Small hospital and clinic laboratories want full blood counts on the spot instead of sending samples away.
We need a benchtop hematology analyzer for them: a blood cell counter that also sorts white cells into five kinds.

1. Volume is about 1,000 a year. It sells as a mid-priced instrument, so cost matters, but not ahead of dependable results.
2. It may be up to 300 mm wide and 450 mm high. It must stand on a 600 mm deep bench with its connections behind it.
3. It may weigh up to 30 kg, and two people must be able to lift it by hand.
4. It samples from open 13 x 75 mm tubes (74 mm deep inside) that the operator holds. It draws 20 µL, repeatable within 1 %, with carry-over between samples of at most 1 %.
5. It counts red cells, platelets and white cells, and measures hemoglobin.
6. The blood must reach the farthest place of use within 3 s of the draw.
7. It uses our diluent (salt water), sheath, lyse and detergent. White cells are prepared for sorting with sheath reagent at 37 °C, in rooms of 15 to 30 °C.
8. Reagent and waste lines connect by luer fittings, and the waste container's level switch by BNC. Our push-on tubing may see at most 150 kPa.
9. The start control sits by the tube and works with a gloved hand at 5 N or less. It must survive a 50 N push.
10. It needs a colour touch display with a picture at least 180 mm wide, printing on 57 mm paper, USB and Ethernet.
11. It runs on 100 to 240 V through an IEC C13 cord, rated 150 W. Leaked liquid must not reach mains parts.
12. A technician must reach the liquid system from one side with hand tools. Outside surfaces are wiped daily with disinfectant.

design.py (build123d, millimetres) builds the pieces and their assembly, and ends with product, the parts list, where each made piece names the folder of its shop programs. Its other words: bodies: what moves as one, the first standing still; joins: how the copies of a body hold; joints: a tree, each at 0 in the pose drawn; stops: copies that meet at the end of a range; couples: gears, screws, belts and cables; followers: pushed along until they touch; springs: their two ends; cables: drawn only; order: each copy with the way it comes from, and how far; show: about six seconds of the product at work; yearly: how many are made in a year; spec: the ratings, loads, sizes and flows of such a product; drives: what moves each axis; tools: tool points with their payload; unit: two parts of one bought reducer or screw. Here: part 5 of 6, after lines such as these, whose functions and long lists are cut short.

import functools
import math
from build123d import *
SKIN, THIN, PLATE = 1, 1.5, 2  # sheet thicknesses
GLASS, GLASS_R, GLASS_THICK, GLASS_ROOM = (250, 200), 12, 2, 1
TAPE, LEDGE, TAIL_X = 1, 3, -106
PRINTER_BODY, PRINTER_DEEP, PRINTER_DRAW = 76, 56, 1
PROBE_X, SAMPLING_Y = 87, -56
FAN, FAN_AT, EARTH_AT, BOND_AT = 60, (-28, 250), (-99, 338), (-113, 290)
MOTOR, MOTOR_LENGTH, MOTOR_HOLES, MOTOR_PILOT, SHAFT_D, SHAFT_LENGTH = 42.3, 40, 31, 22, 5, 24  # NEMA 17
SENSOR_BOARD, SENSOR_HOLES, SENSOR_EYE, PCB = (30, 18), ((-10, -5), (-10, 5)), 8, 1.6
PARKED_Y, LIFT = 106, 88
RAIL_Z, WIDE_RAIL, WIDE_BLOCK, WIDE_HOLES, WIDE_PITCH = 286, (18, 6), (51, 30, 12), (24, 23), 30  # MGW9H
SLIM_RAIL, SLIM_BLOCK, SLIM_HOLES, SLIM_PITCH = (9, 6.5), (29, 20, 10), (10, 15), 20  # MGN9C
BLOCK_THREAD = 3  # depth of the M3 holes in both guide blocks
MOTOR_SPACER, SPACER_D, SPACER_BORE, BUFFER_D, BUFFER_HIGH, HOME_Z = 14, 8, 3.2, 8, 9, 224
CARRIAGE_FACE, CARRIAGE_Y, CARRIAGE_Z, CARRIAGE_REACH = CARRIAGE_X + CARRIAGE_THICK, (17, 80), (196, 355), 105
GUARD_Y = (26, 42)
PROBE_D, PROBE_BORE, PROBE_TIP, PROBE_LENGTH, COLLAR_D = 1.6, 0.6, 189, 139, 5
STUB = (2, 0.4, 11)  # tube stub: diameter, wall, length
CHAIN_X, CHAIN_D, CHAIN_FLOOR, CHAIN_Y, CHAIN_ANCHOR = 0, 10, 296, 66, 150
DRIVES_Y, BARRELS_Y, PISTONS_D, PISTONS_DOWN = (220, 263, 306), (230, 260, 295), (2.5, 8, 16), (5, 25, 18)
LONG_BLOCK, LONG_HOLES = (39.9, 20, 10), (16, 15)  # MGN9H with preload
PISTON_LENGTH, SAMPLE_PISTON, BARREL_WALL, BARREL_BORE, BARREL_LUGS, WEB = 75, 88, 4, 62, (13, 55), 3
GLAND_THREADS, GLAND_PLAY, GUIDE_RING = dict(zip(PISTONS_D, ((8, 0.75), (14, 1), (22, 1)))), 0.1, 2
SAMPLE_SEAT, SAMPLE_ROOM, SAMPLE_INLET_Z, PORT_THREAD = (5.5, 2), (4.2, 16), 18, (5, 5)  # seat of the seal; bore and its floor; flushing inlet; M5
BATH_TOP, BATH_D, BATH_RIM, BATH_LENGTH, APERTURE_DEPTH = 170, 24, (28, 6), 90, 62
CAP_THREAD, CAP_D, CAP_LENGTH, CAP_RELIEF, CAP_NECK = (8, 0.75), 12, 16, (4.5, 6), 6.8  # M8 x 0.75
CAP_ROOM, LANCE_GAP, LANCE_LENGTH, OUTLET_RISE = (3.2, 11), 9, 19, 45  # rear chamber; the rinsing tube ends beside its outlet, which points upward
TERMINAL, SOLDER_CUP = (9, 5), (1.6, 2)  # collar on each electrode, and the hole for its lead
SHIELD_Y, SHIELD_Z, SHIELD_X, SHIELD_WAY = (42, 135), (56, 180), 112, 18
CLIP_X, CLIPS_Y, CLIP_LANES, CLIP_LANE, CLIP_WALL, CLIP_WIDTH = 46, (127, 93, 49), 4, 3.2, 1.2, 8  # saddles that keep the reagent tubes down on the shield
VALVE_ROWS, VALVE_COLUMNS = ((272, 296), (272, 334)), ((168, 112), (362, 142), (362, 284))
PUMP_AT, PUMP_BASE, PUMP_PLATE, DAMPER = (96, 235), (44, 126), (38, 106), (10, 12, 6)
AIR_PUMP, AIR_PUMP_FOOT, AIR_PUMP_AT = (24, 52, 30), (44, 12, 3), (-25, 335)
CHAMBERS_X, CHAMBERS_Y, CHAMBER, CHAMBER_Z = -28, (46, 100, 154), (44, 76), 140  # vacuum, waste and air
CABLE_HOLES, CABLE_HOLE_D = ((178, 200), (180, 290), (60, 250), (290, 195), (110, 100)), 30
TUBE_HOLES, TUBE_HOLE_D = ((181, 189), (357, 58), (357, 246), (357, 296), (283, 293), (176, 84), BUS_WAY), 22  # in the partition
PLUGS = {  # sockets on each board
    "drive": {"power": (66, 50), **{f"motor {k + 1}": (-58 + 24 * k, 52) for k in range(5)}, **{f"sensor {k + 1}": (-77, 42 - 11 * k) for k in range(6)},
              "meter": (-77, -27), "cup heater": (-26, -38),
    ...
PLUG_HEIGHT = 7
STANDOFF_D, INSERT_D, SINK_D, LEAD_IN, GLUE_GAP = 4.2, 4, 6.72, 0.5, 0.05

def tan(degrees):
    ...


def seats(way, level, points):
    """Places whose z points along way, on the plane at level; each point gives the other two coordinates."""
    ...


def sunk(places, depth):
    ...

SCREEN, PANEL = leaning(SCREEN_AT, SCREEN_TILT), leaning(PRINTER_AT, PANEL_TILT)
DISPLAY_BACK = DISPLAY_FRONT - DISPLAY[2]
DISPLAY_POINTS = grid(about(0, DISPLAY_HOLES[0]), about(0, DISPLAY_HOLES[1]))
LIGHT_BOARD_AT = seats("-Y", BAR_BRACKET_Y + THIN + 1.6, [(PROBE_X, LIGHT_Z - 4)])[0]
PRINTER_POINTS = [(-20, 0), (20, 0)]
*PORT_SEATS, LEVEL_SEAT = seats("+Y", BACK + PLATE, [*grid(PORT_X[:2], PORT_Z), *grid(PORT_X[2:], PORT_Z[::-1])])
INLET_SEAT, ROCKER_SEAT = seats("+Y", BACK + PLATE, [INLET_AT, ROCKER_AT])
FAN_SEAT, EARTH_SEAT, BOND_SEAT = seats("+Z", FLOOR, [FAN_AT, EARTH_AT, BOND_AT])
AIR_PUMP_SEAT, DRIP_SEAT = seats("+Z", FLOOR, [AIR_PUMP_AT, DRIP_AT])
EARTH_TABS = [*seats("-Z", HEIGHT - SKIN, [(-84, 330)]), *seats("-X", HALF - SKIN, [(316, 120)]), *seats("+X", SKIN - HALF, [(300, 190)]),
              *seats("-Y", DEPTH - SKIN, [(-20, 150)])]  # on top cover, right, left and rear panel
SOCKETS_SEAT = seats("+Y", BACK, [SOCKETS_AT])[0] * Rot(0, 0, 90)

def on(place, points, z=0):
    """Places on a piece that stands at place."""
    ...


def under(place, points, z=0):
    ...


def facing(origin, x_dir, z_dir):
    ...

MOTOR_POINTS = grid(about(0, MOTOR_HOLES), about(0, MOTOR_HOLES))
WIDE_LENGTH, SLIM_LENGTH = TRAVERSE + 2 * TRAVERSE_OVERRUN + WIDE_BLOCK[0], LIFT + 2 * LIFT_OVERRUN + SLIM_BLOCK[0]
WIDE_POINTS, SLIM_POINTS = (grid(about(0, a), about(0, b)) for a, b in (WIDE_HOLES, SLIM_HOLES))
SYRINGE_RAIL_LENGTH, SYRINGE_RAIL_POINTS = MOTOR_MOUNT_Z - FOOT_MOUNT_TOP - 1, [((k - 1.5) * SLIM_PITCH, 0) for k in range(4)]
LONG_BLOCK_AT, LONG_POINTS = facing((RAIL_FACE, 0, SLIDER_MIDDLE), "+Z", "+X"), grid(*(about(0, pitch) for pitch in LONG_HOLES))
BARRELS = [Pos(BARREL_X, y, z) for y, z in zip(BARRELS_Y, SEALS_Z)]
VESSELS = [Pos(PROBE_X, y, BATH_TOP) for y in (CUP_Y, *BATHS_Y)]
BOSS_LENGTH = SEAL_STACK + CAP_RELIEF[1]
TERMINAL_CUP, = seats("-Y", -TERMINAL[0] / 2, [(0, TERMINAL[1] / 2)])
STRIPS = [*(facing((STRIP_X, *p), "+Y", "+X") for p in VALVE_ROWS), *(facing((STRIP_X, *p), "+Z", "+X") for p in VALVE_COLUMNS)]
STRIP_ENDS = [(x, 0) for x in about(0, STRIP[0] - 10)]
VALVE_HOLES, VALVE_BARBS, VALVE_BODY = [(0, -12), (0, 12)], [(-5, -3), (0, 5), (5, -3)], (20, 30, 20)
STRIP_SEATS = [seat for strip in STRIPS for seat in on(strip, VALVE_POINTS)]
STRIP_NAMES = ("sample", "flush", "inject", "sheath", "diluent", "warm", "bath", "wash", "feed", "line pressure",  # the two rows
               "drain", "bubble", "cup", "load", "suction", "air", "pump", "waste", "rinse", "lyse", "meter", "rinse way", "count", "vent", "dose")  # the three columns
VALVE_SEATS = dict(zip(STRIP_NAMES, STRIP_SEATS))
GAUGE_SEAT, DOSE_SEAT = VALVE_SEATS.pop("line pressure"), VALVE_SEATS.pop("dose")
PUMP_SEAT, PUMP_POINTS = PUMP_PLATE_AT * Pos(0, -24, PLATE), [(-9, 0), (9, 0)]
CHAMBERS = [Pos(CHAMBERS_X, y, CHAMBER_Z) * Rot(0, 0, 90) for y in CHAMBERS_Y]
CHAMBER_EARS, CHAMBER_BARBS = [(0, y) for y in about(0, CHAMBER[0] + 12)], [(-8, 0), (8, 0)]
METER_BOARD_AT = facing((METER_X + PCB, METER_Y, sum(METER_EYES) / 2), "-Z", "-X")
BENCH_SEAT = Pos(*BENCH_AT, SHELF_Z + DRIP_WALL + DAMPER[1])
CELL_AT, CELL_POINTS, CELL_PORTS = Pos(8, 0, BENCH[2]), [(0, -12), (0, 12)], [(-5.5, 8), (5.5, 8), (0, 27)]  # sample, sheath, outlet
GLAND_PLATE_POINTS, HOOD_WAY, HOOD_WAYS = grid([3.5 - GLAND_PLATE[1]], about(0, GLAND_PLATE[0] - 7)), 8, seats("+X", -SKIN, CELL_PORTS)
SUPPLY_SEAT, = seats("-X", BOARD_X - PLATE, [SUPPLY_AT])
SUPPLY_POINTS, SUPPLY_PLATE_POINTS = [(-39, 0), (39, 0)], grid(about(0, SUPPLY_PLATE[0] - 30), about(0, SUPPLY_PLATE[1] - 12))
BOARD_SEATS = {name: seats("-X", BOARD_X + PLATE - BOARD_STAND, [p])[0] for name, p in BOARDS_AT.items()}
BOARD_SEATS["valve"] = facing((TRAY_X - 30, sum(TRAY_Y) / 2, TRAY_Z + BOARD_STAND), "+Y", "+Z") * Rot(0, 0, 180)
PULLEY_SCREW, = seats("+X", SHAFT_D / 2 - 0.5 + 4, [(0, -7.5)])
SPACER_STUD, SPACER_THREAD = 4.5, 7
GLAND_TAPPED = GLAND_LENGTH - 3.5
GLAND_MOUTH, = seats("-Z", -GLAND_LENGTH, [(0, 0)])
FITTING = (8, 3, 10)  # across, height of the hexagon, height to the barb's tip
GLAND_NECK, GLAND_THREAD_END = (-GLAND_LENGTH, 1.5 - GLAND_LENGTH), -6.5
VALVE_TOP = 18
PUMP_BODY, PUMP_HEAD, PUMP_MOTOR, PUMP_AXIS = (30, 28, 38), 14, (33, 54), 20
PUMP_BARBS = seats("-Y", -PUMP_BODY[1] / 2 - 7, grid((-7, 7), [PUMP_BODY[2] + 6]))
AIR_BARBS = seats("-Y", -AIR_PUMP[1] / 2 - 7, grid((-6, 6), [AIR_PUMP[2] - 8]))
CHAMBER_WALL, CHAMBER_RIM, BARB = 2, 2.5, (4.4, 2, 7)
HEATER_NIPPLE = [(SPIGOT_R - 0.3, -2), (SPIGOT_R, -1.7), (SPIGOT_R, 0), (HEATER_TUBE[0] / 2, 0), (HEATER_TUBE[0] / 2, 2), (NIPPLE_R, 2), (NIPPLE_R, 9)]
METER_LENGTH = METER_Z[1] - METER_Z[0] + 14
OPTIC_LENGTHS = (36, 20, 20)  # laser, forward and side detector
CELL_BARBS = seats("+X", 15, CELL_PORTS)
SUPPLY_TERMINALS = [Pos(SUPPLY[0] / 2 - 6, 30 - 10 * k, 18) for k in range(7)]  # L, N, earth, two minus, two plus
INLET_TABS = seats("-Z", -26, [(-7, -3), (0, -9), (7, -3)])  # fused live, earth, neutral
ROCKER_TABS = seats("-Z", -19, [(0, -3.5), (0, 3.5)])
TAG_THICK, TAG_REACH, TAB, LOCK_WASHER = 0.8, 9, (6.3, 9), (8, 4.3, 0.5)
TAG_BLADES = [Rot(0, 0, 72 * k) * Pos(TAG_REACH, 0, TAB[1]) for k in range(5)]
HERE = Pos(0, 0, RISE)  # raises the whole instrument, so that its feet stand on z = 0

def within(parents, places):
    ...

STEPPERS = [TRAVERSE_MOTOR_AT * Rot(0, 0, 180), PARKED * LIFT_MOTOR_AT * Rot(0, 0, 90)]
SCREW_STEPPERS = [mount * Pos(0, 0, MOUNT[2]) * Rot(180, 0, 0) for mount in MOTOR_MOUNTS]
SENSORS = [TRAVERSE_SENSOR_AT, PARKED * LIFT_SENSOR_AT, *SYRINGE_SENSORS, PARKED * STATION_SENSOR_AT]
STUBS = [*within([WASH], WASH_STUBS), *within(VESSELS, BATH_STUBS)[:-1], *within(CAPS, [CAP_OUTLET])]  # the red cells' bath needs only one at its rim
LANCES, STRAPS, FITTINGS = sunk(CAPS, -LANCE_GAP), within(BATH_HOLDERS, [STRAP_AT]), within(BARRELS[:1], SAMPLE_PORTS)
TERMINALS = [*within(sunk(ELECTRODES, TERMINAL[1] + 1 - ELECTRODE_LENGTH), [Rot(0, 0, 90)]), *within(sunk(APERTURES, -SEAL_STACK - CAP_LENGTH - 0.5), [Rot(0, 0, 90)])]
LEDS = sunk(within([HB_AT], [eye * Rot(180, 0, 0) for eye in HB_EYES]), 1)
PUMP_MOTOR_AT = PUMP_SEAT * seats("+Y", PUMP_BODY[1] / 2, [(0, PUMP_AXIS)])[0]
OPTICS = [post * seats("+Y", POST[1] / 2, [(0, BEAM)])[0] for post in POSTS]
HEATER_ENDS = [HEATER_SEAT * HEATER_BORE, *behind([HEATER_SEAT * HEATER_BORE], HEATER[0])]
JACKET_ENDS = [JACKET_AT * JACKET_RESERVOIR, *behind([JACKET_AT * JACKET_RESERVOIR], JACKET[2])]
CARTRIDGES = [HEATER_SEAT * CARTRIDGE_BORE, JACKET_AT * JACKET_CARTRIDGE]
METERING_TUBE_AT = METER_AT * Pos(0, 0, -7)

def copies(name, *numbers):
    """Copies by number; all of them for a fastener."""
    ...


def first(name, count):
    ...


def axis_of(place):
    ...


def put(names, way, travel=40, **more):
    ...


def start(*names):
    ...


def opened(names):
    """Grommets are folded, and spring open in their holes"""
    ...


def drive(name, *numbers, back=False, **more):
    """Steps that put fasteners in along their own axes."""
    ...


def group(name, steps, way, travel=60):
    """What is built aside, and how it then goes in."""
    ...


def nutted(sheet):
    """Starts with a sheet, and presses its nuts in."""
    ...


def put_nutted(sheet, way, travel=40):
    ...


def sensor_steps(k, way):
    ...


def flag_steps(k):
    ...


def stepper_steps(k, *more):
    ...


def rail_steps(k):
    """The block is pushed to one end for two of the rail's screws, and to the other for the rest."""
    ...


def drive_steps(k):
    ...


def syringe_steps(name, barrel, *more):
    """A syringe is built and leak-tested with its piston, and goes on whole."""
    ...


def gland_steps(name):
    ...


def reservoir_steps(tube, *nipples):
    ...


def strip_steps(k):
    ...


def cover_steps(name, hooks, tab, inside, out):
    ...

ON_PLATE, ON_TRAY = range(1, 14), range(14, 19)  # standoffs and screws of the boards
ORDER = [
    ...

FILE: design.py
    # syringes
    *group("syringes", [
        start("Rail plate-1"), *(step for k in (1, 2, 3) for step in rail_steps(k)), *(step for k in (1, 2, 3) for step in drive_steps(k)), *drive("Slider screw"), *drive("Rail plate screw"),
        *group("syringe plate", [start("Syringe plate-1"), *drive("Barrel standoff", back=True), *drive("Sample barrel standoff", back=True)], "+X", 45),
        *drive("Foot mount screw"), *drive("Motor mount screw"),
        *syringe_steps("Sample", "Sample barrel-1", put("Barb fitting-1", "+Z", 8), put("Barb fitting-2", "+X", 8), put("Sample seal-1", "-Z", 25), put("Seal bush-1", "-Z", 25),
                       *group("sample piston", [start("Piston foot-1"), put("Sample piston-1", "+Z", 10)], "-Z", 80)),
        *syringe_steps("Lyse", "Small barrel-1", *gland_steps("Lyse")), *syringe_steps("Diluent", "Large barrel-1", *gland_steps("Diluent")),
        *drive("Sample barrel screw"), *drive("Barrel screw"), put(first("Piston washer", 3), "+X", 15), put(first("Piston spool", 3), "-Z", 12), *drive("Piston screw")], "+X", 75),
    *drive("Syringe plate screw"),
    # heater
    *group("heater", [start("Heater block-1"), *reservoir_steps("Heater tube-1", 1, 2), put("Heating cartridge-1", "+Z", 35)], "-X", 20), *drive("Heater screw"),
    # probe arm
    put("Station strip-1", "+X", 10), *drive("Station screw"),
    *group("probe arm", [
        *nutted("Traverse plate-1"), put(["Traverse rail-1", "Traverse block-1"], "+X", 20), *drive("Traverse rail screw", 1, 2, 3),
        *drive("Traverse rail screw", 4, aside={"Traverse block-1": [0, -30, 0]}), put(first("Buffer", 2), "+X", 10), *drive("Buffer screw", 1, 2),
        *stepper_steps(1, put(first("Motor spacer", 4), "+X", 10)), *drive("Traverse motor screw"), *sensor_steps(1, "-X"),
        *put_nutted("Idler plate-1", "+X", 10), put(["Idler-1", "Idler hub-1"], "+X", 15), *drive("Traverse idler screw"),
        # the slack belt goes round both pulleys and into the clamp's open slot; the idler is then pulled back with 30 N and screwed down, and the carriage shuts the slot
        put("Traverse clamp-1", "+X", 15), {"put": ["Traverse belt-1"], "in_place": "wound"}, *drive("Tension screw"),
        *group("carriage", [start("Carriage plate-1"), *flag_steps(1), *sensor_steps(6, "+X")], "+X", 20),
        *drive("Carriage washer"), *drive("Carriage screw"), *drive("Traverse clamp screw"),
        *stepper_steps(2), *drive("Lift motor screw"),
        put(["Lift rail-1", "Lift block-1"], "+X", 70), *drive("Lift rail screw", 1, 2, 3, 4), *drive("Lift rail screw", 5, 6, aside={"Lift block-1": [0, 0, -45]}),
        put("Buffer-3", "+X", 10), *drive("Buffer screw", 3),
        put("Idler spacer-1", "+X", 10), put(["Idler-2", "Idler hub-2"], "+X", 15), *drive("Lift idler screw"),
        *group("wash block", [start("Wash block-1"), put(first("Tube stub", 2), "+Y", 8), put("Probe seal-1", "+Z", 6), put("Wash cap-1", "+Z", 6)], "-Y", 35),
        put(first("Wash sleeve", 2), "+Z", 12), *drive("Wash washer"), *drive("Wash screw"),
        *group("holder", [start("Probe holder-1"), *flag_steps(2)], "+X", 50), *drive("Holder screw"),
        # belt and clamp; the idler is then pulled down with 20 N, and its nut locks it
        {"put": ["Lift belt-1"], "in_place": "wound"}, put("Lift clamp-1", "+X", 15), *drive("Lift clamp screw"), *drive("Lift idler nut"), *sensor_steps(2, "-X"),
        *group("probe", [start("Probe-1"), put("Probe collar-1", "+Z", 30)], "+Z", 135), *drive("Collar screw"),
        put("Lift guard-1", "+X", 20), *drive("Guard screw"), put("Chain arm-1", "+Z", 10), *drive("Chain arm screw")], "+X", 100),
    *drive("Traverse plate screw"),
    # board plate, with chambers and optical bench; boards and supply come from the left
    *group("board plate", [
        *nutted("Board plate-1"), opened([*first("Cable grommet", len(CABLE_HOLES)), f"Tube grommet-{len(TUBE_HOLES) + 1}"]), *drive("Board standoff", *ON_PLATE, back=True),
        *put_nutted("Chamber bracket-1", "+X", 20), *drive("Chamber bracket screw"),
        *(step for k in (1, 2, 3) for step in group(f"chamber {k}", [start(f"Chamber-{k}"), put(f"Chamber lid-{k}", "+Z", 8)], "+Z", 90)), *drive("Chamber screw"),
        *put_nutted("Chain tray-1", "+X", 20), *drive("Chain tray screw"),
        *group("optics", [
            *nutted("Optics shelf-1"), put("Drip tray-2", "+Z", 20), put(copies("Damper", 5, 6, 7, 8), "+Z", 8),
            *group("bench", [start("Optical base-1"), *drive("Optic dowel"), put("Flow cell-1", "+Z", 15), *drive("Flow cell screw"),
                             *(step for k, name in enumerate(("Laser-1", "Scatter detector-1", "Scatter detector-2"), 1)
                               for step in group(f"optic {k}", [start(f"Optic post-{k}"), put(name, axis_of(OPTICS[k - 1]), 40),
                                                              *drive("Optic adjuster", *range(4 * k - 3, 4 * k + 1)), *drive("Optic set screw", k)], "+Z", 40)),
                             *drive("Optic post screw"), put(first("Gland plate", 2), "+Z", 40), *drive("Gland plate screw"), opened(first("Hood grommet", 2 * len(HOOD_WAYS)))], "+Z", 30),
            *drive("Bench screw")], "+X", 20),
        *drive("Shelf screw", 1, 2)], ((0, 0, 12), (-110, 0, 0))),
    *drive("Board plate screw"), *drive("Shelf screw", 3, 4),
    put(["Drive board-1", "Main board-1"], "-X", 20), *group("analog", [start("Analog board-1"), put(["Amplifier can-1", "Converter can-1"], "-X", 10)], "-X", 20), *drive("Board screw", *ON_PLATE),
    *group("supply", [start("Supply plate-1"), put("Supply-1", "-X", 10), *drive("Supply screw")], "-X", 40), *drive("Supply plate screw"),
    # frames
    *put_nutted("Front frame-1", "-Y", 100), *drive("Front frame screw"),
    *group("rear frame", [*nutted("Rear frame-1"), put("Post stud-1", "+Y", 15), put([f"{name} port-1" for name in ("Detergent", "Sheath", "Diluent", "Lyse", "Waste")] + ["Level socket-1"], "+Y", 18),
                          *drive("Port nut"), *drive("Level socket nut"), put(["Mains inlet-1", "Mains switch-1"], "+Y", 30),
                          put("Data sockets-1", "-Y", 10), *drive("Sockets screw")], "+Y", 40),
    put(first("Rear frame screw", 2), "+Z", 70), *drive("Rear frame screw", *range(3, 9)),
    put(["Earth lug-1", "Earth tag-1"], "+Z", 14), put(first("Toothed washer", 2), "+Z", 14), *drive("Earth nut"),
    # valves and pump
    *(step for k in range(1, len(STRIPS) + 1) for step in strip_steps(k)),
    *group("valve tray", [start("Valve tray-1"), opened(first("Tray grommet", 4)), *drive("Board standoff", *ON_TRAY, back=True), put("Valve board-1", "+Z", 10), *drive("Board screw", *ON_TRAY)], "+X", 100), *drive("Tray screw"),
    *group("pump", [*nutted("Pump base-1"), put(first("Damper", 4), "+Z", 8),
                    *group("pump plate", [start("Pump plate-1"), put(["Pump body-1", "Pump head-1", "Pump motor-1"], "+Z", 10), *drive("Pump screw")], "+Z", 10), *drive("Pump plate screw")], ((0, 0, 6), (60, 0, 0))),
    *drive("Pump base screw"),
    *put_nutted("Brace-1", ((0, 16, 0), (40, 0, 0))), *drive("Brace screw", 1),
    *group("rear post", [*nutted("Rear post-1"), *drive("Meter standoff", back=True),
                         *group("meter", [*nutted("Meter guard-1"), opened(first("Grommet", 2)), put("Metering tube-1", "+Z", 100),
                                          *group("gates", [start("Meter board-1"), put(copies("Photo gate", 7, 8), "-X", 10)], "+X", 16), *drive("Meter board screw")], "-X", 20),
                         *drive("Meter screw")], ((0, -12, 0), (40, 0, 0))),
    *drive("Post screw"), *drive("Post nut"), *drive("Brace screw", 2),
    *put_nutted("Top rail-1", "+X"), *put_nutted("Top rail-2", "-X"), *drive("Top rail screw"),
    # front
    *group("front", [
        start("Front shell-1"), *drive("Shell insert"), put("Tube guide-1", "+Z", 8), put("Glass tape-1", "-Y", 10), put("Touch glass-1", "-Y", 10),
        *group("display", [start("Display carrier-1"), put("Display-1", axis_of(SCREEN.location), 10), *drive("Display screw")], "+Y", 110), *drive("Carrier screw"),
        put(["Printer-1", "Printer door-1"], axis_of(PANEL.location), 70), put("Printer clamp-1", [-v for v in axis_of(PANEL.location)], 70), *drive("Printer screw"),
        *group("aspirate bar", [
            *nutted("Bar bracket-1"), *drive("Spring pilot", back=True), *drive("Bar stop", back=True),
            *group("light", [start("Light board-1"), put(["Start switch-1", "Switch plunger-1"], "-Y", 10)], "+Y", 12), *drive("Light board screw"), put("Bar spring-1", "-Y", 10),
            *group("bar", [start("Aspirate bar-1"), put("Light lens-1", "+Y", 25)], "-Y", 25), put("Bar pin-1", "+X", 50), put(first("Pin clip", 2), "-Y", 6)], "+Y", 60),
        *drive("Bar bracket screw")], "-Y", 100),
    *drive("Shell screw"),
    # the instrument is primed, the optics are aimed and the meter's gates are trimmed; then hood and covers go on
    put("Optics hood-1", "+Z", 130), *drive("Hood screw"),
    *group("rear panel", [start("Rear panel-1"), put("Earth tab-4", "-Y", 10)], "+Y", 20), *drive("Rear panel washer"), *drive("Rear panel screw"),
    *cover_steps("Top cover", (7, 8), 1, "-Z", "+Z"), *drive("Top cover washer"), *drive("Top cover screw"),
    *cover_steps("Right panel", (1, 2, 3), 2, "-X", "+X"), *cover_steps("Left panel", (4, 5, 6), 3, "+X", "-X"), *drive("Side panel washer"), *drive("Side panel screw"),
]

# ================================================================ cables and tubes
# A terminal is a place whose z points the way that its lead leaves. A route gives the straight lengths at both terminals and the corners between them
def plug(board, name, aside=0):
    x, y = PLUGS[board][name]
    return BOARD_SEATS[board] * Pos(x + aside, y, PCB + PLUG_HEIGHT)


def tip(place, z):
    return place * Pos(0, 0, z)


def tail(place, z, point=(0, 0)):
    return under(place, [point], z)[0]


def socket(motor):
    return motor * seats("-X", -MOTOR / 2 - 6, [(0, 4.5 - MOTOR_LENGTH)])[0]


def home(k):
    return tail(SENSORS[k - 1], -PLUG_HEIGHT + 1, PLUGS["sensor"]["home"])


def barb(valve, k):
    """Barb 1 is the valve's common one; it is open to barb 0 at rest, and to barb 2 with the coil on."""
    return STRIP_SEATS[STRIP_NAMES.index(valve)] * Pos(*VALVE_BARBS[k], VALVE_TOP)


def corners_of(start, out, *rest):
    *middle, back, end = rest
    return [start.position, tip(start, out).position, *(Vector(corner) for corner in middle), tip(end, back).position, end.position]


def laid(d, finish, bend=12, **stretches):
    """A cable along the corners on each body, with the widest bends that fit between them, up to bend diameters."""
    bodies, corners = zip(*((body, Vector(corner)) for body, stretch in stretches.items() for corner in stretch))
    legs = [b - a for a, b in zip(corners, corners[1:])]
    reach = [0, *(tan(a.get_angle(b) / 2) for a, b in zip(legs, legs[1:])), 0]
    widest = [leg.length / max(m + n, 0.01) for leg, m, n in zip(legs, reach, reach[1:])]
    points = [(bodies[0], corners[0], legs[0])]
    for k in range(1, len(legs)):
        length = reach[k] * min(widest[k - 1], widest[k], bend * d)
        points += [(bodies[k], corners[k] + leg.normalized() * side * length, leg) for side, leg in ((-1, legs[k - 1]), (1, legs[k]))]
    points.append((bodies[-1], corners[-1], legs[-1]))
    points = [a for a, b in zip(points, points[1:]) if (a[1] - b[1]).length > 0.5] + points[-1:]
    return {"d": d, "finish": finish, "through": [[body, [round(v, 2) for v in point + HERE.position], [round(v, 4) for v in way.normalized()]] for body, point, way in points]}


def run(kind, *route):
    return laid(*kind, frame=corners_of(*route))


def pair(width, *route):
    """A red and a black wire side by side, from the two poles of a plug."""
    corners = corners_of(*route)
    legs = [(b - a).normalized() for a, b in zip(corners, corners[1:])]
    side, mitres = -Plane(route[0]).x_dir, []
    for a, b in zip(legs[:1] + legs, legs + legs[-1:]):
        mitres.append(side - a * side.dot(b) / (1 + a.dot(b)))
        side = mitres[-1] - b * mitres[-1].dot(b)
    return [laid(width / 2, f"{colour} rubber", 24, frame=[corner + mitre * way * width / 4 for corner, mitre in zip(corners, mitres)]) for colour, way in (("red", 1), ("black", -1))]


def clipped(lane, front):
    """The corners of a reagent tube below the carriage's path: under the valve strip's upper standoff, and through the clips on the shield as far as front."""
    x, z = CLIP_X + (lane - (CLIP_LANES - 1) / 2) * CLIP_LANE, SHIELD_Z[1] + CLIP_LANE / 2
    y, low = VALVE_COLUMNS[0][0], VALVE_COLUMNS[0][1] + STRIP_ENDS[1][0] - STANDOFF_D
    return (x, y + 12, low), (x, y - 9, low), (x, SHIELD_Y[1] + 6, z), (x, front, z)


CHAIN_LOW, CHAIN_HIGH, CHAIN_FRONT = CHAIN_FLOOR + CHAIN_D / 2 + 0.2, CARRIAGE_Z[1] + PLATE + CHAIN_D / 2 + 0.2, -26
LANES = {"chain": (0, 0), "probe": (3.2, 0), "wash": (1, 3), "suction": (1, -3), "motor": (-2.6, 1.4), "home": (-2.6, -2), "station": (0.7, 0)}  # in the chain: across, and toward the middle of its loop


def chain(lane):
    """The corners of a lane, from the tray to the carriage's arm."""
    x, inward = CHAIN_X + LANES[lane][0], LANES[lane][1]
    low, high, front = CHAIN_LOW + inward, CHAIN_HIGH - inward, CHAIN_FRONT + inward
    return [(x, CHAIN_ANCHOR, low), (x, front, low), (x, front, high), (x, PARKED_Y + CHAIN_Y, high)]


def mouth(lane, end):
    return facing(chain(lane)[end], "+X", "+Y")


def carried(kind, lane, fixed, moving, **more):
    """From a terminal on the frame, through the chain, to one on the carriage."""
    return laid(*kind, frame=corners_of(*fixed, mouth(lane, 0)) + chain(lane)[1:3], carriage=corners_of(mouth(lane, -1), *moving), **more)


COILS = sorted((tail(seat, -VALVE_BODY[2]) for seat in (*VALVE_SEATS.values(), DOSE_SEAT)), key=lambda place: (-round(place.position.Y), place.position.Z))
NOZZLES = dict(zip(("lyse", "diluent"), (tip(barrel, BARREL_BORE + d / 2 + BARREL_WALL + 9) for barrel, d in zip(BARRELS[1:], PISTONS_D[1:]))))
SAMPLE_OUTLET, SAMPLE_INLET = (tip(fitting, FITTING[2]) for fitting in FITTINGS)
STUB_ENDS = [tip(stub, STUB[2]) for stub in STUBS]
DRAINS, LANCE_ENDS = [tail(place, -BATH_LENGTH) for place in VESSELS], [tip(lance, LANCE_LENGTH) for lance in LANCES]
SOLDER_CUPS = within(TERMINALS, sunk([TERMINAL_CUP], SOLDER_CUP[1]))  # of both pins, and of both lances
PORTS = dict(zip(("detergent", "sheath", "diluent", "lyse", "waste"), (tail(seat, -14) for seat in PORT_SEATS)))
LID_BARBS = [on(chamber, CHAMBER_BARBS, CHAMBER_RIM + CHAMBER_WALL + BARB[2]) for chamber in CHAMBERS]  # vacuum, waste and air chamber
SUMPS = [tail(chamber, -CHAMBER[1] - BARB[2]) for chamber in CHAMBERS]
CELL_ENDS, PUMP_ENDS = within([BENCH_SEAT * CELL_AT], CELL_BARBS), within([PUMP_SEAT], PUMP_BARBS)
AIR_OUTLET = AIR_PUMP_SEAT * AIR_BARBS[1]
HEATER_TIPS, JACKET_TIPS = ([tip(end, HEATER_NIPPLE[-1][1]) for end in ends] for ends in (HEATER_ENDS, JACKET_ENDS))
MAINS, SWITCHED, SUPPLY_ENDS = within([INLET_SEAT], INLET_TABS), within([ROCKER_SEAT], ROCKER_TABS), sunk(within([SUPPLY_SEAT], SUPPLY_TERMINALS), 1)
LED_LEADS, = seats("+X", 1.5, [(0, -2)])
LUG_END, BONDS = EARTH_SEAT * seats("+Y", 14, [(0, 2.2)])[0], within([BOND_SEAT], TAG_BLADES)
TOUCH_TAIL = [SCREEN.from_local_coords((TAIL_X, GLASS[1] / 2 + up, z)) for up, z in ((0.1, -GLASS_THICK), (0.1, -4), (-2, -7), (-3, -18))]
TAIL_END = Plane(TOUCH_TAIL[-1], z_dir=TOUCH_TAIL[-1] - TOUCH_TAIL[-2]).location
PROBE_TOP, ARCH_X, ARCH_Y = PROBE_TIP + PROBE_LENGTH, 96, PARKED_Y + sum(GUARD_Y) / 2
PROBE_ARCH = [(ARCH_X, ARCH_Y, PROBE_TOP + 18), (PROBE_X, PARKED_Y, PROBE_TOP + 18), (PROBE_X, PARKED_Y, PROBE_TOP)]
PROBE_TIE = facing((ARCH_X, ARCH_Y, PROBE_TOP - LIFT - 4), "+X", "-Z")
TUBE, LOOM, MOTOR_CABLE, SIGNAL, COAX, FLAT = (3, "clear"), (4, "grey rubber"), (4, "black rubber"), (2.5, "grey rubber"), (1.5, "black rubber"), (0.5, "#c98a3c plastic")
FINE_TUBE = 1.6, "clear"  # PTFE of 0.8 bore, for blood and dilutions
FINE_PAIR, PAIR, POWER_PAIR = 1.6, 2, 2.6
LIVE, NEUTRAL, EARTH, PLUS, MINUS = ((2.2, f"{colour} rubber") for colour in ("brown", "blue", "green", "red", "black"))

# Tubes end at the tips of their nipples; the silicone sleeves and ties that join them aren't drawn
# The bar's six cores are drawn as one pair, and the covers' earth wires without the slack that lets a cover be laid aside
# Rails: mains 100 to 240 V, 1.7 A, through the inlet's fuse and the switch to the supply; earth to a stud of its own, and from a second stud to supply and covers.
#   24 V, 6.25 A from the supply to the drive board, where each branch has its fuse: motors 4 A, converters 3 A, valve board 2.5 A, heaters 2.5 A, pumps and fan 1 A, analog board 0.5 A.
#   12 V, 3 A and 5 V, 3 A from the drive board's converters; 12 V goes by the link to the main board, which makes 5 V, 3 A and 3.3 V, 0.8 A, and fuses printer, display and USB.
# Drive board: five TMC2226 drivers on motor 1 to 5 (traverse, lift, sample, lyse, diluent), 1.2 A a phase and 0.3 A for the lift; the controller reads their stall outputs and
#   can lower their currents. Home gates on sensor 1 to 5, the station gate on sensor 6, the meter board's two comparators on meter; low-side switches for pump (0.35 A),
#   air pump (0.13 A), fan (0.1 A) and the two heaters (0.85 A each, with their thermistors; only one is on at a time); inputs for start switch, waste level, air pressure and
#   line pressure, which stops a syringe at 150 kPa.
# Meter board, on 5 V: each gate works unsaturated into a trimmer and a comparator, which tell the full tube from the empty one.
# Valve board: a switch for each of the 24 coils (0.1 A; 23 valves and the dosing pump), in four banks with a resettable fuse of 0.75 A each.
# Analog board, with its own 5 V and 3.3 V, 100 V to burn the apertures clear and a regulated 56 V for their 0.6 mA: apertures, laser, scatter detectors and vacuum.
#   Each aperture's current and the laser have their own switch, and are on only during their own count. The preamplifiers and the step-up converter lie under separate cans.
# Main board: display, touch panel, printer and data sockets. The axes have no brakes or encoders; the mains switch cuts all drives.
# Plugs are keyed by JST series and pin count, alike at both ends of a lead between boards: the 12 V link XH 6, the bar PH 6, the analog board's 24 V XH 3, the apertures XH 2,
#   the laser PH 3. Heaters and waste level have a series that nothing else uses: the diluent's heater PA 4, the cup's PA 5, the waste level PA 2.
#   The middle way of the 24 V, the laser and the cup heater's plug is empty
CABLES = [
    # mains and 24 V
    run(LIVE, MAINS[0], 7, 14, SWITCHED[1]),
    run(LIVE, SWITCHED[0], 3, (-94, 314, 62), 7, SUPPLY_ENDS[0]),
    run(NEUTRAL, MAINS[2], 49, 7, SUPPLY_ENDS[1]),
    run(EARTH, MAINS[1], 11, 8, LUG_END),
    run(EARTH, BONDS[1], 3, 7, SUPPLY_ENDS[2]),
    run(EARTH, BONDS[2], 2, (-88, 316, 318), 2, tip(EARTH_TABS[0], TAB[1])),
    run(EARTH, BONDS[4], 8, (-74, 367, 41), (-66, 367, 37), (28, 361, 57), 9, tip(EARTH_TABS[1], TAB[1])),
    run(EARTH, BONDS[3], 9, (-102, 284, 54), 18, tip(EARTH_TABS[2], TAB[1])),
    run(EARTH, BONDS[0], 50, (-105, 294, 180), (-56, 292, 190), 2, tip(EARTH_TABS[3], TAB[1])),
    run(PLUS, SUPPLY_ENDS[5], 10, (-97, 359, 246), 3, plug("drive", "power", -2)),
    run(MINUS, SUPPLY_ENDS[4], 15, (-87, 329, 231), 8, plug("drive", "power", 2)),
    # between the boards, and to the front
    run(LOOM, plug("drive", "link"), 13, 13, plug("main", "link")),
    *pair(PAIR, plug("drive", "analog"), 7, (-90, 242, 234), (-93, 115, 234), 5, plug("analog", "power")),
    run(LOOM, plug("drive", "valves"), 27, (-80, 370, 374), (54, 375, 378), 23, plug("valve", "bus")),
    run(LOOM, plug("main", "analog"), 13, (-95, 90, 234), 13, plug("analog", "bus")),
    run(LOOM, plug("main", "sockets"), 34, (-117, 335, 275), 8, tail(SOCKETS_SEAT, -20)),
    run(LOOM, plug("main", "printer"), 15, (-89, -3, 279), 35, tail(PANEL.location, -PRINTER_DEEP - 5, (0, 24))),
    run(LOOM, plug("main", "display"), 13, (-96, 29, 299), 4, tail(SCREEN.location, DISPLAY_BACK - 4, (-40, 0))),
    *pair(POWER_PAIR, plug("drive", "bar"), 16, (-99, 197, 233), (60, 92, 110), (48, 72, 46), 2, tail(LIGHT_BOARD_AT, 1 - PLUG_HEIGHT, PLUGS["light"]["bar"])),
    laid(*FLAT, frame=corners_of(plug("main", "touch"), 9, 57, TAIL_END)[:-1] + TOUCH_TAIL[-2::-1]),
    # motors and their gates
    run(MOTOR_CABLE, plug("drive", "motor 1"), 14, (-83, 87, 248), 8, socket(STEPPERS[0])),
    run(MOTOR_CABLE, plug("drive", "motor 3"), 25, (-70, 292, 190), 8, socket(SCREW_STEPPERS[0])),
    run(MOTOR_CABLE, plug("drive", "motor 4"), 23, (-79, 293, 197), 4, socket(SCREW_STEPPERS[1])),
    run(MOTOR_CABLE, plug("drive", "motor 5"), 19, (-79, 292, 194), 4, socket(SCREW_STEPPERS[2])),
    run(SIGNAL, plug("drive", "sensor 1"), 9, (-88, 88, 248), 6, home(1)),
    run(SIGNAL, plug("drive", "sensor 3"), 15, (-64, 181, 193), 5, home(3)),
    run(SIGNAL, plug("drive", "sensor 4"), 12, (-95, 277, 213), 3, home(4)),
    run(SIGNAL, plug("drive", "sensor 5"), 9, (-93, 286, 191), (-45, 286, 191), 22, home(5)),
    run(SIGNAL, plug("drive", "meter"), 21, (-96, 282, 200), (-58, 295, 197), (-2, 341, 228), (34, 355, 245), (54, 339, 249), (85, 319, 252), (102, 310, 252), (118, 308, 250), 18, tail(METER_BOARD_AT, 1 - PLUG_HEIGHT, PLUGS["meter"]["gates"])),
    run(SIGNAL, plug("drive", "line pressure"), 17, (-79, 371, 371), (43, 377, 374), (45, 371, 347), 13, tail(GAUGE_SEAT, -VALVE_BODY[2])),
    # pumps, heater, fan and waste level
    *pair(PAIR, plug("drive", "air pump") * Rot(0, 0, 90), 15, (-72, 289, 204), 46, AIR_PUMP_SEAT * Pos(0, AIR_PUMP[1] / 2 - 6, AIR_PUMP[2])),
    *pair(PAIR, plug("drive", "pump"), 13, (-88, 288, 200), (-46, 299, 188), (-21, 342, 113), (13, 351, 78), (42, 353, 55), 3, PUMP_MOTOR_AT * Pos(-11, 0, PUMP_MOTOR[1] + 3)),
    *pair(POWER_PAIR, plug("drive", "heater", -2.5), 9, (-84, 252, 315), (-84, 183, 288), (-1, 183, 266), 31, CARTRIDGES[0] * Pos(0, -1.2)),
    *pair(FINE_PAIR, plug("drive", "heater", 2.5), 7, (-82, 185, 285), (-2, 183, 264), 29, CARTRIDGES[0] * Pos(0, 1.6)),
    *pair(POWER_PAIR, plug("drive", "cup heater", -2.5), 7, (-77, 187, 201), (-1, 177, 166), (26, 176, 96), (42, 168, 82), (47, 141, 54), (67, 30, 46), 31, CARTRIDGES[1] * Pos(0, -1.2)),
    *pair(FINE_PAIR, plug("drive", "cup heater", 2.5), 14, (-76, 185, 207), (-2, 182, 162), (32, 176, 92), (40, 168, 76), (45, 142, 55), (65, 26, 49), 29, CARTRIDGES[1] * Pos(0, 1.6)),
    *pair(PAIR, plug("drive", "fan"), 7, (-72, 296, 184), (-43, 296, 184), 16, FAN_SEAT * seats("+Y", FAN / 2, [(-15, 10)])[0]),
    *pair(PAIR, plug("drive", "level"), 9, (-76, 285, 219), (-6, 355, 67), 17, tail(LEVEL_SEAT, -13)),
    # screened leads of the electrodes
    run(COAX, plug("analog", "white", -1), 10, (-72, 100, 103), (-61, 99, 101), (-37, 78, 105), (34, 73, 107), (63, 80, 107), (96, 85, 107), 8, SOLDER_CUPS[0]),
    run(COAX, plug("analog", "white", 1), 8, (-75, 99, 107), (-67, 101, 99), (-38, 79, 95), (26, 69, 108), (53, 80, 110), 5, SOLDER_CUPS[2]),
    run(COAX, plug("analog", "red", -1), 9, (-76, 107, 106), (-34, 124, 106), (36, 111, 107), (65, 116, 107), (95, 121, 107), 7, SOLDER_CUPS[1]),
    run(COAX, plug("analog", "red", 1), 10, (-73, 108, 111), (-29, 124, 110), (35, 111, 110), (54, 117, 110), 5, SOLDER_CUPS[3]),
    *pair(FINE_PAIR, plug("analog", "lamp"), 5, (-74, 109, 102), (-39, 77, 103), (35, 72, 105), (99, 85, 105), 4, LEDS[0] * LED_LEADS),
    run(COAX, plug("analog", "hemoglobin"), 7, (-69, 108, 95), (-38, 77, 118), 6, LEDS[1] * LED_LEADS),
    *pair(PAIR, plug("analog", "laser") * Rot(0, 0, 90), 7, (-77, 174, 281), (-25, 198, 288), (-17, 212, 293), 3, tail(OPTICS[0], -OPTIC_LENGTHS[0])),
    run(COAX, plug("analog", "forward"), 8, (-80, 174, 296), (-24, 204, 310), (-24, 225, 312), (-25, 276, 317), (-22, 333, 311), 14, tail(OPTICS[1], -OPTIC_LENGTHS[1])),
    run(COAX, plug("analog", "side"), 8, (-74, 183, 279), (-30, 206, 292), (-30, 212, 293), (-46, 261, 299), 9, tail(OPTICS[2], -OPTIC_LENGTHS[1])),
    # valve coils
    *pair(PAIR, plug("valve", "valve 1"), 7, (40, 373, 380), 10, COILS[0]),
    *pair(PAIR, plug("valve", "valve 2"), 6, (42, 373, 379), 7, COILS[1]),
    *pair(PAIR, plug("valve", "valve 3"), 9, (123, 337, 363), (46, 344, 178), 5, COILS[2]),
    *pair(PAIR, plug("valve", "valve 4"), 5, (49, 337, 374), 9, COILS[3]),
    *pair(PAIR, plug("valve", "valve 5"), 10, (123, 329, 363), (66, 341, 233), 8, COILS[4]),
    *pair(PAIR, plug("valve", "valve 6"), 9, (126, 325, 360), (48, 343, 239), 6, COILS[5]),
    *pair(PAIR, plug("valve", "valve 7"), 7, (51, 306, 380), (44, 303, 332), 7, COILS[6]),
    *pair(PAIR, plug("valve", "valve 8"), 6, (47, 302, 379), (47, 302, 328), 7, COILS[7]),
    *pair(PAIR, plug("valve", "valve 9"), 6, (54, 300, 379), (43, 300, 341), 6, COILS[8]),
    *pair(PAIR, plug("valve", "valve 10"), 6, (49, 262, 379), (43, 262, 300), 6, COILS[9]),
    *pair(PAIR, plug("valve", "valve 11"), 7, (55, 267, 376), (43, 267, 341), 6, COILS[10]),
    *pair(PAIR, plug("valve", "valve 12"), 9, (53, 260, 381), (43, 260, 296), 6, COILS[11]),
    *pair(PAIR, plug("valve", "valve 13"), 6, (56, 264, 379), (43, 264, 334), 6, COILS[12]),
    *pair(PAIR, plug("valve", "valve 14"), 7, (54, 227, 380), (45, 226, 338), 7, COILS[13]),
    *pair(PAIR, plug("valve", "valve 15"), 5, (46, 262, 375), (49, 265, 363), (41, 265, 335), 3, COILS[14]),
    *pair(PAIR, plug("valve", "valve 16"), 5, (53, 234, 374), (53, 228, 352), (42, 238, 349), 8, COILS[15]),
    *pair(PAIR, plug("valve", "valve 17"), 5, (53, 231, 374), (48, 228, 351), 6, COILS[16]),
    *pair(PAIR, plug("valve", "valve 18"), 5, (51, 228, 382), 13, COILS[17]),
    *pair(PAIR, plug("valve", "valve 19"), 5, (53, 223, 374), 6, COILS[18]),
    *pair(PAIR, plug("valve", "valve 20"), 5, (94, 203, 383), (66, 194, 359), (43, 200, 338), (48, 211, 206), 6, COILS[19]),
    *pair(PAIR, plug("valve", "valve 21"), 5, (57, 343, 377), (39, 328, 320), (42, 250, 272), 5, COILS[20]),
    *pair(PAIR, plug("valve", "valve 22"), 8, (52, 311, 372), (54, 301, 352), (46, 294, 351), 5, COILS[21]),
    *pair(PAIR, plug("valve", "valve 23"), 11, (73, 191, 377), (53, 196, 350), (39, 198, 331), (44, 207, 201), 6, COILS[22]),
    *pair(PAIR, plug("valve", "valve 24"), 12, (57, 225, 379), (52, 225, 358), (42, 216, 339), (40, 200, 188), 5, COILS[23]),
    # diluent: from its port to the large syringe, and past the pressure sensor to baths, wash block, sample syringe and the back of the apertures
    run(TUBE, PORTS["diluent"], 12, (85, 372, 196), (100, 345, 280), 17, barb("diluent", 2)),
    run(TUBE, NOZZLES["diluent"], 22, (96, 316, 283), 10, barb("diluent", 1)),
    run(TUBE, barb("diluent", 0), 10, 10, barb("line pressure", 2)),
    run(TUBE, barb("line pressure", 0), 9, 10, barb("feed", 1)),
    run(TUBE, barb("feed", 0), 10, 10, barb("bath", 1)),
    run(TUBE, barb("feed", 2), 10, 10, barb("wash", 1)),
    run(TUBE, barb("bath", 0), 18, (80, 205, 201), (45, 191, 186), (27, 177, 181), (13, 109, 152), 16, HEATER_TIPS[1]),
    run(TUBE, HEATER_TIPS[0], 10, (10, 191, 297), (30, 191, 311), (44, 195, 315), (101, 204, 322), 15, barb("warm", 1)),
    run(TUBE, barb("warm", 0), 20, (86, 211, 269), (57, 202, 186), *clipped(0, 41), 14, STUB_ENDS[2]),
    run(TUBE, barb("warm", 2), 18, (88, 210, 256), (57, 204, 181), *clipped(2, 85), 16, STUB_ENDS[4]),
    run(TUBE, barb("bath", 2), 20, (82, 214, 230), (62, 193, 191), *clipped(3, 118), 16, STUB_ENDS[6]),
    run(TUBE, barb("wash", 0), 10, 10, barb("flush", 1)),
    run(TUBE, barb("flush", 2), 10, 9, SAMPLE_INLET),
    run(TUBE, barb("flush", 0), 15, (101, 317, 189), 9, barb("rinse", 0)),
    # behind the apertures: diluent, or detergent that the vacuum draws in; with the vent valve at rest their outlets are shut, and the syringe flushes them backward
    run(TUBE, PORTS["detergent"], 9, 9, barb("rinse", 2)),
    run(TUBE, barb("rinse", 1), 14, 14, barb("rinse way", 1)),
    run(TUBE, barb("rinse way", 0), 11, (88, 188, 139), (88, 132, 48), (73, 114, 39), (40, 76, 91), 10, LANCE_ENDS[0]),
    run(TUBE, barb("rinse way", 2), 18, (113, 185, 121), (84, 141, 55), (57, 120, 48), (42, 110, 85), 12, LANCE_ENDS[1]),
    # sample: the waste chamber draws the cup's dilution into the loop between the load and inject valves, and the sample syringe pushes it on with diluent
    run(FINE_TUBE, SAMPLE_OUTLET, 2, (92, 225, 292), 6, barb("sample", 1)),
    run(FINE_TUBE, barb("sample", 2), 5, (95, 222, 291), 5, barb("load", 2)),
    run(FINE_TUBE, DRAINS[0], 6, (114, 36, 79), 27, barb("cup", 1)),
    run(FINE_TUBE, barb("cup", 0), 7, 7, barb("load", 0)),
    run(TUBE, barb("load", 1), 10, (97, 259, 136), 10, barb("inject", 1)),  # the loop
    run(TUBE, barb("inject", 0), 12, 10, barb("suction", 2)),
    run(FINE_TUBE, barb("inject", 2), 8, (87, 276, 276), (46, 276, 276), 40, CELL_ENDS[0]),
    # sheath: the vacuum draws it through the flow cell; with its valve at rest the dosing pump meters it through the jacket's reservoir into the cup, where it lyses the red cells and leaves the white ones whole
    run(TUBE, PORTS["sheath"], 43, 13, barb("sheath", 1)),
    run(TUBE, barb("sheath", 2), 24, (85, 281, 269), (49, 284, 281), 22, CELL_ENDS[1]),
    run(TUBE, barb("sheath", 0), 34, 11, barb("dose", 0)),
    run(TUBE, barb("dose", 2), 19, (109, 263, 220), (113, 183, 128), (116, 113, 50), (72, 45, 46), 25, JACKET_TIPS[0]),
    run(FINE_TUBE, JACKET_TIPS[1], 26, 10, STUB_ENDS[3]),
    run(FINE_TUBE, CELL_ENDS[2], 16, (33, 282, 297), (45, 282, 281), (54, 285, 275), (106, 320, 271), (107, 351, 264), 23, barb("meter", 0)),
    # lyse, for the white cell count and the hemoglobin
    run(TUBE, PORTS["lyse"], 22, 15, barb("lyse", 0)),
    run(TUBE, barb("lyse", 1), 13, 18, NOZZLES["lyse"]),
    run(TUBE, barb("lyse", 2), 12, (95, 318, 180), (83, 200, 154), (51, 190, 148), *clipped(1, 85), 19, STUB_ENDS[5]),
    # counting: through the apertures and the metering tube to the vacuum chamber; the vent's barb 0 is open to the air that empties the tube
    run(TUBE, STUB_ENDS[7], 24, (64, 98, 104), (61, 96, 83), (51, 87, 38), (113, 136, 45), (80, 188, 159), 16, barb("count", 0)),
    run(TUBE, STUB_ENDS[8], 18, (35, 122, 123), (65, 119, 44), (106, 146, 43), (106, 181, 132), 30, barb("count", 2)),
    run(TUBE, barb("count", 1), 10, 10, barb("vent", 2)),
    run(TUBE, barb("vent", 1), 8, 6, tip(METERING_TUBE_AT, METER_LENGTH)),
    run(TUBE, tail(METERING_TUBE_AT, 0), 10, (100, 345, 188), 9, barb("meter", 2)),
    run(TUBE, barb("meter", 1), 12, (93, 336, 231), (75, 199, 193), (56, 182, 183), (15, 168, 191), 12, LID_BARBS[0][1]),
    run(TUBE, LID_BARBS[0][0], 17, (-46, -2, 141), (-64, 109, 101), 19, plug("analog", "vacuum")),
    # mixing: short pulses of air bubble up through the drains of cup and baths
    run(TUBE, AIR_OUTLET, 6, (-25, 269, 91), 19, LID_BARBS[2][1]),
    run(TUBE, LID_BARBS[2][0], 7, (-82, 200, 206), 10, plug("drive", "air pressure")),
    run(TUBE, SUMPS[2], 27, (21, 177, 75), (46, 179, 79), (64, 212, 72), (89, 321, 84), 19, barb("air", 1)),
    run(TUBE, barb("air", 0), 18, 9, barb("cup", 2)),
    run(TUBE, barb("air", 2), 23, 28, barb("bubble", 2)),
    # waste; barb 0 of the waste chamber is capped
    run(TUBE, DRAINS[1], 34, (81, 91, 46), 12, barb("drain", 0)),
    run(TUBE, DRAINS[2], 39, (95, 133, 46), 16, barb("drain", 2)),
    run(TUBE, barb("drain", 1), 9, 10, barb("bubble", 1)),
    run(TUBE, barb("bubble", 0), 35, 11, barb("waste", 2)),
    run(TUBE, barb("suction", 1), 19, 9, barb("waste", 0)),
    run(TUBE, barb("waste", 1), 12, (74, 208, 182), (29, 173, 185), 11, LID_BARBS[1][1]),
    run(TUBE, SUMPS[1], 22, (40, 184, 84), (61, 246, 71), (106, 350, 100), 19, barb("pump", 0)),
    run(TUBE, SUMPS[0], 20, (-10, 84, 51), (30, 168, 81), (42, 182, 82), (55, 199, 80), (77, 272, 61), (113, 360, 95), 11, barb("pump", 2)),
    run(TUBE, barb("pump", 1), 10, (89, 181, 115), 10, PUMP_ENDS[0]),
    run(TUBE, PUMP_ENDS[1], 11, (78, 183, 89), 5, PORTS["waste"]),
    laid(CHAIN_D, "black rubber", frame=chain("chain")[:3], carriage=chain("chain")[3:]),
    carried(MOTOR_CABLE, "motor", [plug("drive", "motor 2"), 13, (-95, 251, 259), (-96, 193, 294), 10], [9, (-29, 191, 352), (-10, 122, 331), 15, socket(STEPPERS[1])]),
    carried(SIGNAL, "home", [plug("drive", "sensor 2"), 8, (-90, 174, 290), 20], [19, (-3, 191, 343), 49, home(2)]),
    carried(SIGNAL, "station", [plug("drive", "sensor 6"), 40, (-66, 186, 298), 15], [14, (53, 187, 357), (60, 182, 340), (67, 180, 300), 13, home(6)]),
    carried(TUBE, "wash", [barb("wash", 2), 18, (81, 197, 306), (52, 197, 309), (37, 193, 306), (14, 181, 296), 4], [9, (93, 186, 367), 55, STUB_ENDS[1]]),
    carried(TUBE, "suction", [barb("suction", 0), 20, (67, 207, 277), (48, 200, 310), (40, 193, 311), (9, 183, 297), 13], [15, (70, 185, 358), 54, STUB_ENDS[0]]),
    carried(FINE_TUBE, "probe", [barb("sample", 0), 11, (81, 202, 318), (48, 204, 309), (33, 190, 301), (23, 179, 299), 3], [7, (30, 180, 362), (80, 186, 354), (94, 155, 232), 14, PROBE_TIE], probe=PROBE_ARCH),
]

IVORY, WHITE, BLACK, AMBER = "#e6e1d3 paint", "#ecebe4 plastic", "black plastic", "#d9c88a plastic"
STAINLESS, STEEL, ALUMINIUM, ACETAL = "stainless steel 304", "steel DC01", "aluminium 6061-T6", "acetal (POM)"
HARD_CLINCH = {"material": "stainless steel 420", "finish": "stainless steel"}  # self-clinching parts of the hardened kind that is made for stainless sheet


def made(material, finish, *names, **more):
    return {name: {"folder": name.lower().replace(" ", "_"), "material": material, "finish": finish, **more} for name in names}


def bought(what, finish, grams, material, **more):
    return {"bought": what, "finish": finish, "grams": grams, "material": material, **more}


def thread(places, depth, d=3, pitch=0.5, male=False):
    return [{"male": male, "d": d, "pitch": pitch, "from": list(place.position), "to": list((place * Pos(0, 0, -depth)).position)} for place in places]


def glanded(barrel, material, finish, bush, d):
    """A barrel, and the bush that is screwed into it."""
    return {**made(material, finish, barrel, threads=thread([GLAND_MOUTH], GLAND_TAPPED - 1.5, *GLAND_THREADS[d])),
            **made(ACETAL, WHITE, bush, threads=thread([Pos(0, 0, GLAND_THREAD_END)], GLAND_THREAD_END - GLAND_NECK[1], *GLAND_THREADS[d], True))}


TRAVERSE_GUIDE, LIFT_GUIDE, SYRINGE_GUIDE = f"linear guide MGW9H x {WIDE_LENGTH}", f"linear guide MGN9C x {SLIM_LENGTH}", f"linear guide MGN9H x {SYRINGE_RAIL_LENGTH}, preload Z1"
STEPPER, SCREW_STEPPER = "stepper motor NEMA 17 x 40, 1.8 deg, 1.2 A, 0.4 N m", "lead screw stepper NEMA 17 x 40, 1.2 A, 0.4 N m, Tr8 x 2 with anti-backlash nut"
PRINTER, PUMP = "thermal panel printer 5 V 10 W, 57 mm paper, with latched door", "diaphragm pump 24 V 8 W with EPDM diaphragm"
START_SWITCH, IDLER = "long-stroke microswitch 30 V 0.1 A, at most 1 N, pin plunger that switches at 0.8 of 2.5", "GT2 idler pulley 20 teeth on ball bearings, bore 3"
MOTOR_THREADS = thread(on(Location(), MOTOR_POINTS), 4.5)
PIECES = {
    **made(STAINLESS, "stainless steel", "Base", "Front frame", "Rear frame", "Partition", "Board plate", "Top rail", "Brace", "Rear post", "Display carrier", "Printer clamp", "Bar bracket",
           "Traverse plate", "Idler plate", "Lift guard", "Chain arm", "Chain tray", "Home flag", "Station strip", "Valve tray", "Chamber bracket", "Meter guard", "Optics shelf", "Supply plate"),
    **made(STEEL, IVORY, "Top cover", "Right panel", "Left panel", "Rear panel", "Cover hook", "Syringe plate", "Valve strip"),
    **made(STEEL, "white paint", "Pump base", "Pump plate"),
    **made(STEEL, "black paint", "Optics hood", "Gland plate"),
    **made("galvanised steel DX51D", "black paint", "Shield", "Shield cover"),  # their flanges are masked, and lie bare on each other and on the earthed partition
    **made("aluminium 5052-H32", "black anodised aluminium", "Carriage plate", "Rail plate", "Bath strap"),
    **made(ALUMINIUM, "black anodised aluminium", "Probe holder", "Traverse clamp", "Lift clamp", "Motor mount", "Foot mount", "Slider", "Bath holder", "Hemoglobin holder", "Optical base", "Optic post"),
    **made(ALUMINIUM, "aluminium", "Heater block", "Cup jacket", "Idler spacer", "Foot post"),
    **made("ABS V0", "#e6e1d3 plastic", "Front shell"),
    **made("ABS", BLACK, "Aspirate bar"),
    **made("ABS", "#e6e1d3 plastic", "Tube guide"),
    **made("acrylic", "#ff7a1a plastic", "Light lens"),
    **made("foam", "black rubber", "Glass tape"),
    **made("stainless steel 303", "stainless steel", "Bar pin", "Probe collar", "Piston foot", "Piston spool", "Wash sleeve"),
    **made("brass C360", "tinned brass", "Electrode terminal"),
    **made("stainless steel 316", "stainless steel", "Probe", "Tube stub", "Rinse lance", "Heater tube", "Jacket tube", "Heater nipple", "Sample piston"),
    **made(STAINLESS, "stainless steel", "Bar spring"),
    **made(ACETAL, WHITE, "Lyse piston", "Diluent piston", "Buffer"),
    **made("PTFE", WHITE, "Lyse ring", "Diluent ring"),
    **glanded("Sample barrel", ACETAL, WHITE, "Seal bush", PISTONS_D[0]),
    **glanded("Small barrel", "PPSU", AMBER, "Lyse bush", PISTONS_D[1]),
    **glanded("Large barrel", "PPSU", AMBER, "Diluent bush", PISTONS_D[2]),
    **made("PPSU", "clear", "Wash cap"),
    **made("acrylic", "clear", "Wash block", "Mixing cup", "Counting bath"),
    **made("acrylic", "clear", "Aperture boss", threads=thread([Pos(0, 0, BOSS_LENGTH)], BOSS_LENGTH, *CAP_THREAD)),
    **made("acrylic", "clear", "Aperture cap", threads=thread([Pos(0, 0, CAP_RELIEF[0])], CAP_RELIEF[0], *CAP_THREAD, True)),
    **made("PP", WHITE, "Chamber", "Chamber lid", "Drip tray"),
    **made("FR4", "green", "Drive board", "Main board", "Analog board", "Valve board", "Light board", "Sensor board", "Meter board"),
    "Foot": bought("screw-on rubber foot 20 x 16 with steel washer", "black rubber", 5, "rubber"),
    "Touch glass": bought("capacitive touch panel 10.4 inch, 5 V, I2C", "clear", 250, "glass"),
    "Display": bought("TFT display 10.4 inch 800 x 600, 12 V 5 W", "#c9dcf2 plastic", 420, "glass", threads=thread(under(Location(), DISPLAY_POINTS), 4)),
    "Printer": bought(PRINTER, "#e6e1d3 plastic", 190, "ABS", threads=thread(under(Location(), PRINTER_POINTS, -PRINTER_DEEP), 7)),
    "Printer door": bought(PRINTER, "#e6e1d3 plastic", 15, "ABS"),
    "Pin clip": {"bought": "DIN6799 2.3"},
    "Start switch": bought(START_SWITCH, BLACK, 0.6, "PBT-GF30"),
    "Switch plunger": bought(START_SWITCH, "red plastic", 0.05, "PBT-GF30"),
    "Traverse rail": bought(TRAVERSE_GUIDE, "steel", 195, "stainless steel 420"),
    "Traverse block": bought(TRAVERSE_GUIDE, "steel", 57, "stainless steel 420", threads=thread(on(Location(), WIDE_POINTS, WIDE_BLOCK[2]), BLOCK_THREAD)),
    "Lift rail": bought(LIFT_GUIDE, "steel", 45, "stainless steel 420"),
    "Lift block": bought(LIFT_GUIDE, "steel", 16, "stainless steel 420", threads=thread(on(Location(), SLIM_POINTS, SLIM_BLOCK[2]), BLOCK_THREAD)),
    "Stepper": bought(STEPPER, "blackened steel", 272, "steel", threads=MOTOR_THREADS),
    "Stepper shaft": bought(STEPPER, "steel", 8, "steel"),
    "Motor spacer": bought("hexagon spacer M3 x 14, male and female", "chrome", 2.6, "brass", threads=thread([Pos(0, 0, MOTOR_SPACER)], SPACER_THREAD) + thread([Location()], SPACER_STUD, male=True)),
    "Pulley": bought("GT2 pulley 20 teeth, bore 5", "aluminium", 6, "aluminium", threads=thread(sunk([PULLEY_SCREW], -2), 5.5)),
    "Idler": bought(IDLER, "aluminium", 4, "aluminium"),
    "Idler hub": bought(IDLER, "steel", 1, "steel"),
    "Traverse belt": bought("toothed belt GT2 490 x 6, polyurethane", "#c98a3c rubber", 4, "TPU"),
    "Lift belt": bought("toothed belt GT2 290 x 6", "#3a2a26 rubber", 3, "rubber CR"),
    "Photo gate": bought("slotted photo interrupter ITR9608", BLACK, 0.6, "PC"),
    "Screw stepper": bought(SCREW_STEPPER, "blackened steel", 265, "steel", threads=MOTOR_THREADS),
    "Lead screw": bought(SCREW_STEPPER, "stainless steel", 52, "stainless steel 303"),
    "Lead nut": bought(SCREW_STEPPER, BLACK, 4, ACETAL),
    "Syringe rail": bought(SYRINGE_GUIDE, "steel", 34, "stainless steel 420"),
    "Syringe block": bought(SYRINGE_GUIDE, "steel", 26, "stainless steel 420", threads=thread(on(Location(), LONG_POINTS, LONG_BLOCK[2]), BLOCK_THREAD)),
    "Bearing outer ring": {"bought": "BEARING 608"},
    "Bearing inner ring": {"bought": "BEARING 608"},
    **{name: {"bought": f"ORING {d:g}x{cord}", "material": "rubber FKM", "finish": "#8c2f1c rubber"}
       for name, d, cord in (("Probe seal", PROBE_D, 1), ("Lyse seal", PISTONS_D[1], 2), ("Diluent seal", PISTONS_D[2], 2))},
    "Sample seal": bought("U-cup rod seal 2.5 x 5.5 x 2, FKM", "#8c2f1c rubber", 0.06, "rubber FKM"),
    "Barb fitting": bought("barbed fitting M5 with sealing lip, for 1.6 tube", WHITE, 0.3, "PP", threads=thread([Location()], 3.5, PORT_THREAD[0], 0.8, True)),
    "Aperture gasket": bought("silicone flat washer 2.5 x 6.4 x 1", "white rubber", 0.03, "silicone"),
    "White cell aperture": bought("dished ruby aperture 100 x 100 um", "#b0123a plastic", 0.06, "glass"),
    "Red cell aperture": bought("dished ruby aperture 70 x 70 um", "#b0123a plastic", 0.06, "glass"),
    "Electrode": bought("platinum-clad pin electrode 2 x 17", "chrome", 0.3, "titanium grade 2"),
    "Hemoglobin lamp": bought("green LED 3 mm, 540 nm, 20 mA", "green plastic", 0.1, "acrylic"),
    "Hemoglobin photodiode": bought("photodiode 3 mm", BLACK, 0.1, "acrylic"),
    "Valve": bought("3/2 solenoid valve 24 V 2.5 W, EPDM diaphragm, barbs for 1.6 tube, M3 inserts", BLACK, 45, "PPS-GF40", threads=thread(on(Location(), VALVE_HOLES), 5.5)),
    "Pressure sensor": bought("flow-through liquid pressure sensor 0 to 400 kPa, 5 V, barbs for 1.6 tube, M3 inserts", BLACK, 20, "PPS-GF40", threads=thread(on(Location(), VALVE_HOLES), 5.5)),
    "Dosing pump": bought("solenoid dosing pump 24 V 2.5 W, 100 ul a stroke, EPDM diaphragm and check valves, barbs for 1.6 tube, M3 inserts", BLACK, 45, "PPS-GF40",
                          threads=thread(on(Location(), VALVE_HOLES), 5.5)),
    "Tube clip": bought("screw-on nylon saddle clip 13 x 3", WHITE, 0.4, "PA6"),
    "Amplifier can": bought("two-piece board shield BMI-S-230, 50.8 x 38.1 x 5.1", "steel", 5, "steel"),
    "Converter can": bought("two-piece board shield BMI-S-205, 38.1 x 25.4 x 6", "steel", 3, "steel"),
    "Air pump": bought("miniature air pump 24 V 3 W, 50 kPa, with inlet filter, check valve and rubber foot", BLACK, 65, "ABS"),
    "Damper": bought("rubber mount 10 x 12, M3 stud and M3 socket", "black rubber", 3, "rubber NR", threads=thread([Pos(0, 0, DAMPER[1])], 4.5) + thread([Location()], DAMPER[2], male=True)),
    "Pump body": bought(PUMP, BLACK, 45, "PPS-GF40", threads=thread(under(Location(), PUMP_POINTS), 5.5)),
    "Pump head": bought(PUMP, "#1f4fb5 plastic", 20, "PP"),
    "Pump motor": bought(PUMP, "steel", 140, "steel"),
    "Heating cartridge": bought("heating cartridge 24 V 20 W with thermistor and thermal fuse", "stainless steel", 6, STAINLESS),
    "Metering tube": bought("precision glass tube 4 x 3 x 90", "clear", 1.1, "glass"),
    **{name: bought(f"grommet {sizes}", "black rubber", grams, "rubber EPDM")
       for name, sizes, grams in (("Grommet", "3.8 in 7", 0.2), ("Hood grommet", "6 in 8", 0.2), ("Cable grommet", "26 in 30", 1.4), ("Tube grommet", "18 in 22", 1),
                                  ("Shield grommet", "15 in 18", 0.7), ("Tray grommet", "12 in 15", 0.4))},
    **{f"{name} port": bought(f"bulkhead luer fitting M6 with {colour} ring", f"{colour} plastic", 1, "PP", threads=thread([Location()], 8, 6, 1, True))
       for name, colour in (("Detergent", "green"), ("Sheath", "yellow"), ("Diluent", "blue"), ("Lyse", "red"), ("Waste", "black"))},
    "Level socket": bought("BNC bulkhead socket", "chrome", 9, "brass", threads=thread([Location()], 9, 10, 0.75, True)),
    "Laser": bought("diode laser module 635 nm 5 mW, 5 V, with focusing lens, 12 x 36", "brass", 18, "brass"),
    "Scatter detector": bought("photodiode module with lens and beam stop, 12 x 20", "blackened steel", 8, "aluminium"),
    "Flow cell": bought("quartz sheath flow cell in its mount", "clear", 8, "glass"),
    "Supply": bought("enclosed power supply 100-240 V in, 24 V 150 W out, with terminal cover", "aluminium", 480, "aluminium", threads=thread(under(Location(), SUPPLY_POINTS), 3.5)),
    "Mains inlet": bought("IEC C14 inlet 250 V 10 A with fuse drawer, fuse T 3.15 A and insulating boot", BLACK, 14, "PA6 V0"),
    "Mains switch": bought("slim rocker switch 250 V 6 A with insulated receptacles", BLACK, 3, "PA6 V0"),
    "Earth stud": {"bought": "STUD M4x12", **HARD_CLINCH},
    "Post stud": {"bought": "STUD M4x12", **HARD_CLINCH},
    "Earth lug": bought("crimp ring terminal M4", "brass", 1, "copper"),
    "Earth tag": bought("earth tag M4 with five 6.3 blades", "brass", 3, "brass"),
    "Earth tab": bought("weld tab 6.3 x 0.8", "steel", 0.7, "steel"),
    "Toothed washer": bought("toothed lock washer DIN 6798 A 4.3", "steel", 0.1, "spring steel"),
    "Shield washer": bought("toothed lock washer DIN 6798 A 3.2", "steel", 0.05, "spring steel"),
    "Edge trim": bought("clip-on edge trim for 2 mm sheet, 52 long", "black rubber", 1, "rubber EPDM"),
    "Fan": bought("fan 60 x 15, 24 V 2 W", BLACK, 40, "PBT-GF30"),
    "Data sockets": bought("panel socket block, 4 USB-A and RJ45 with magnetics", BLACK, 45, "ABS"),
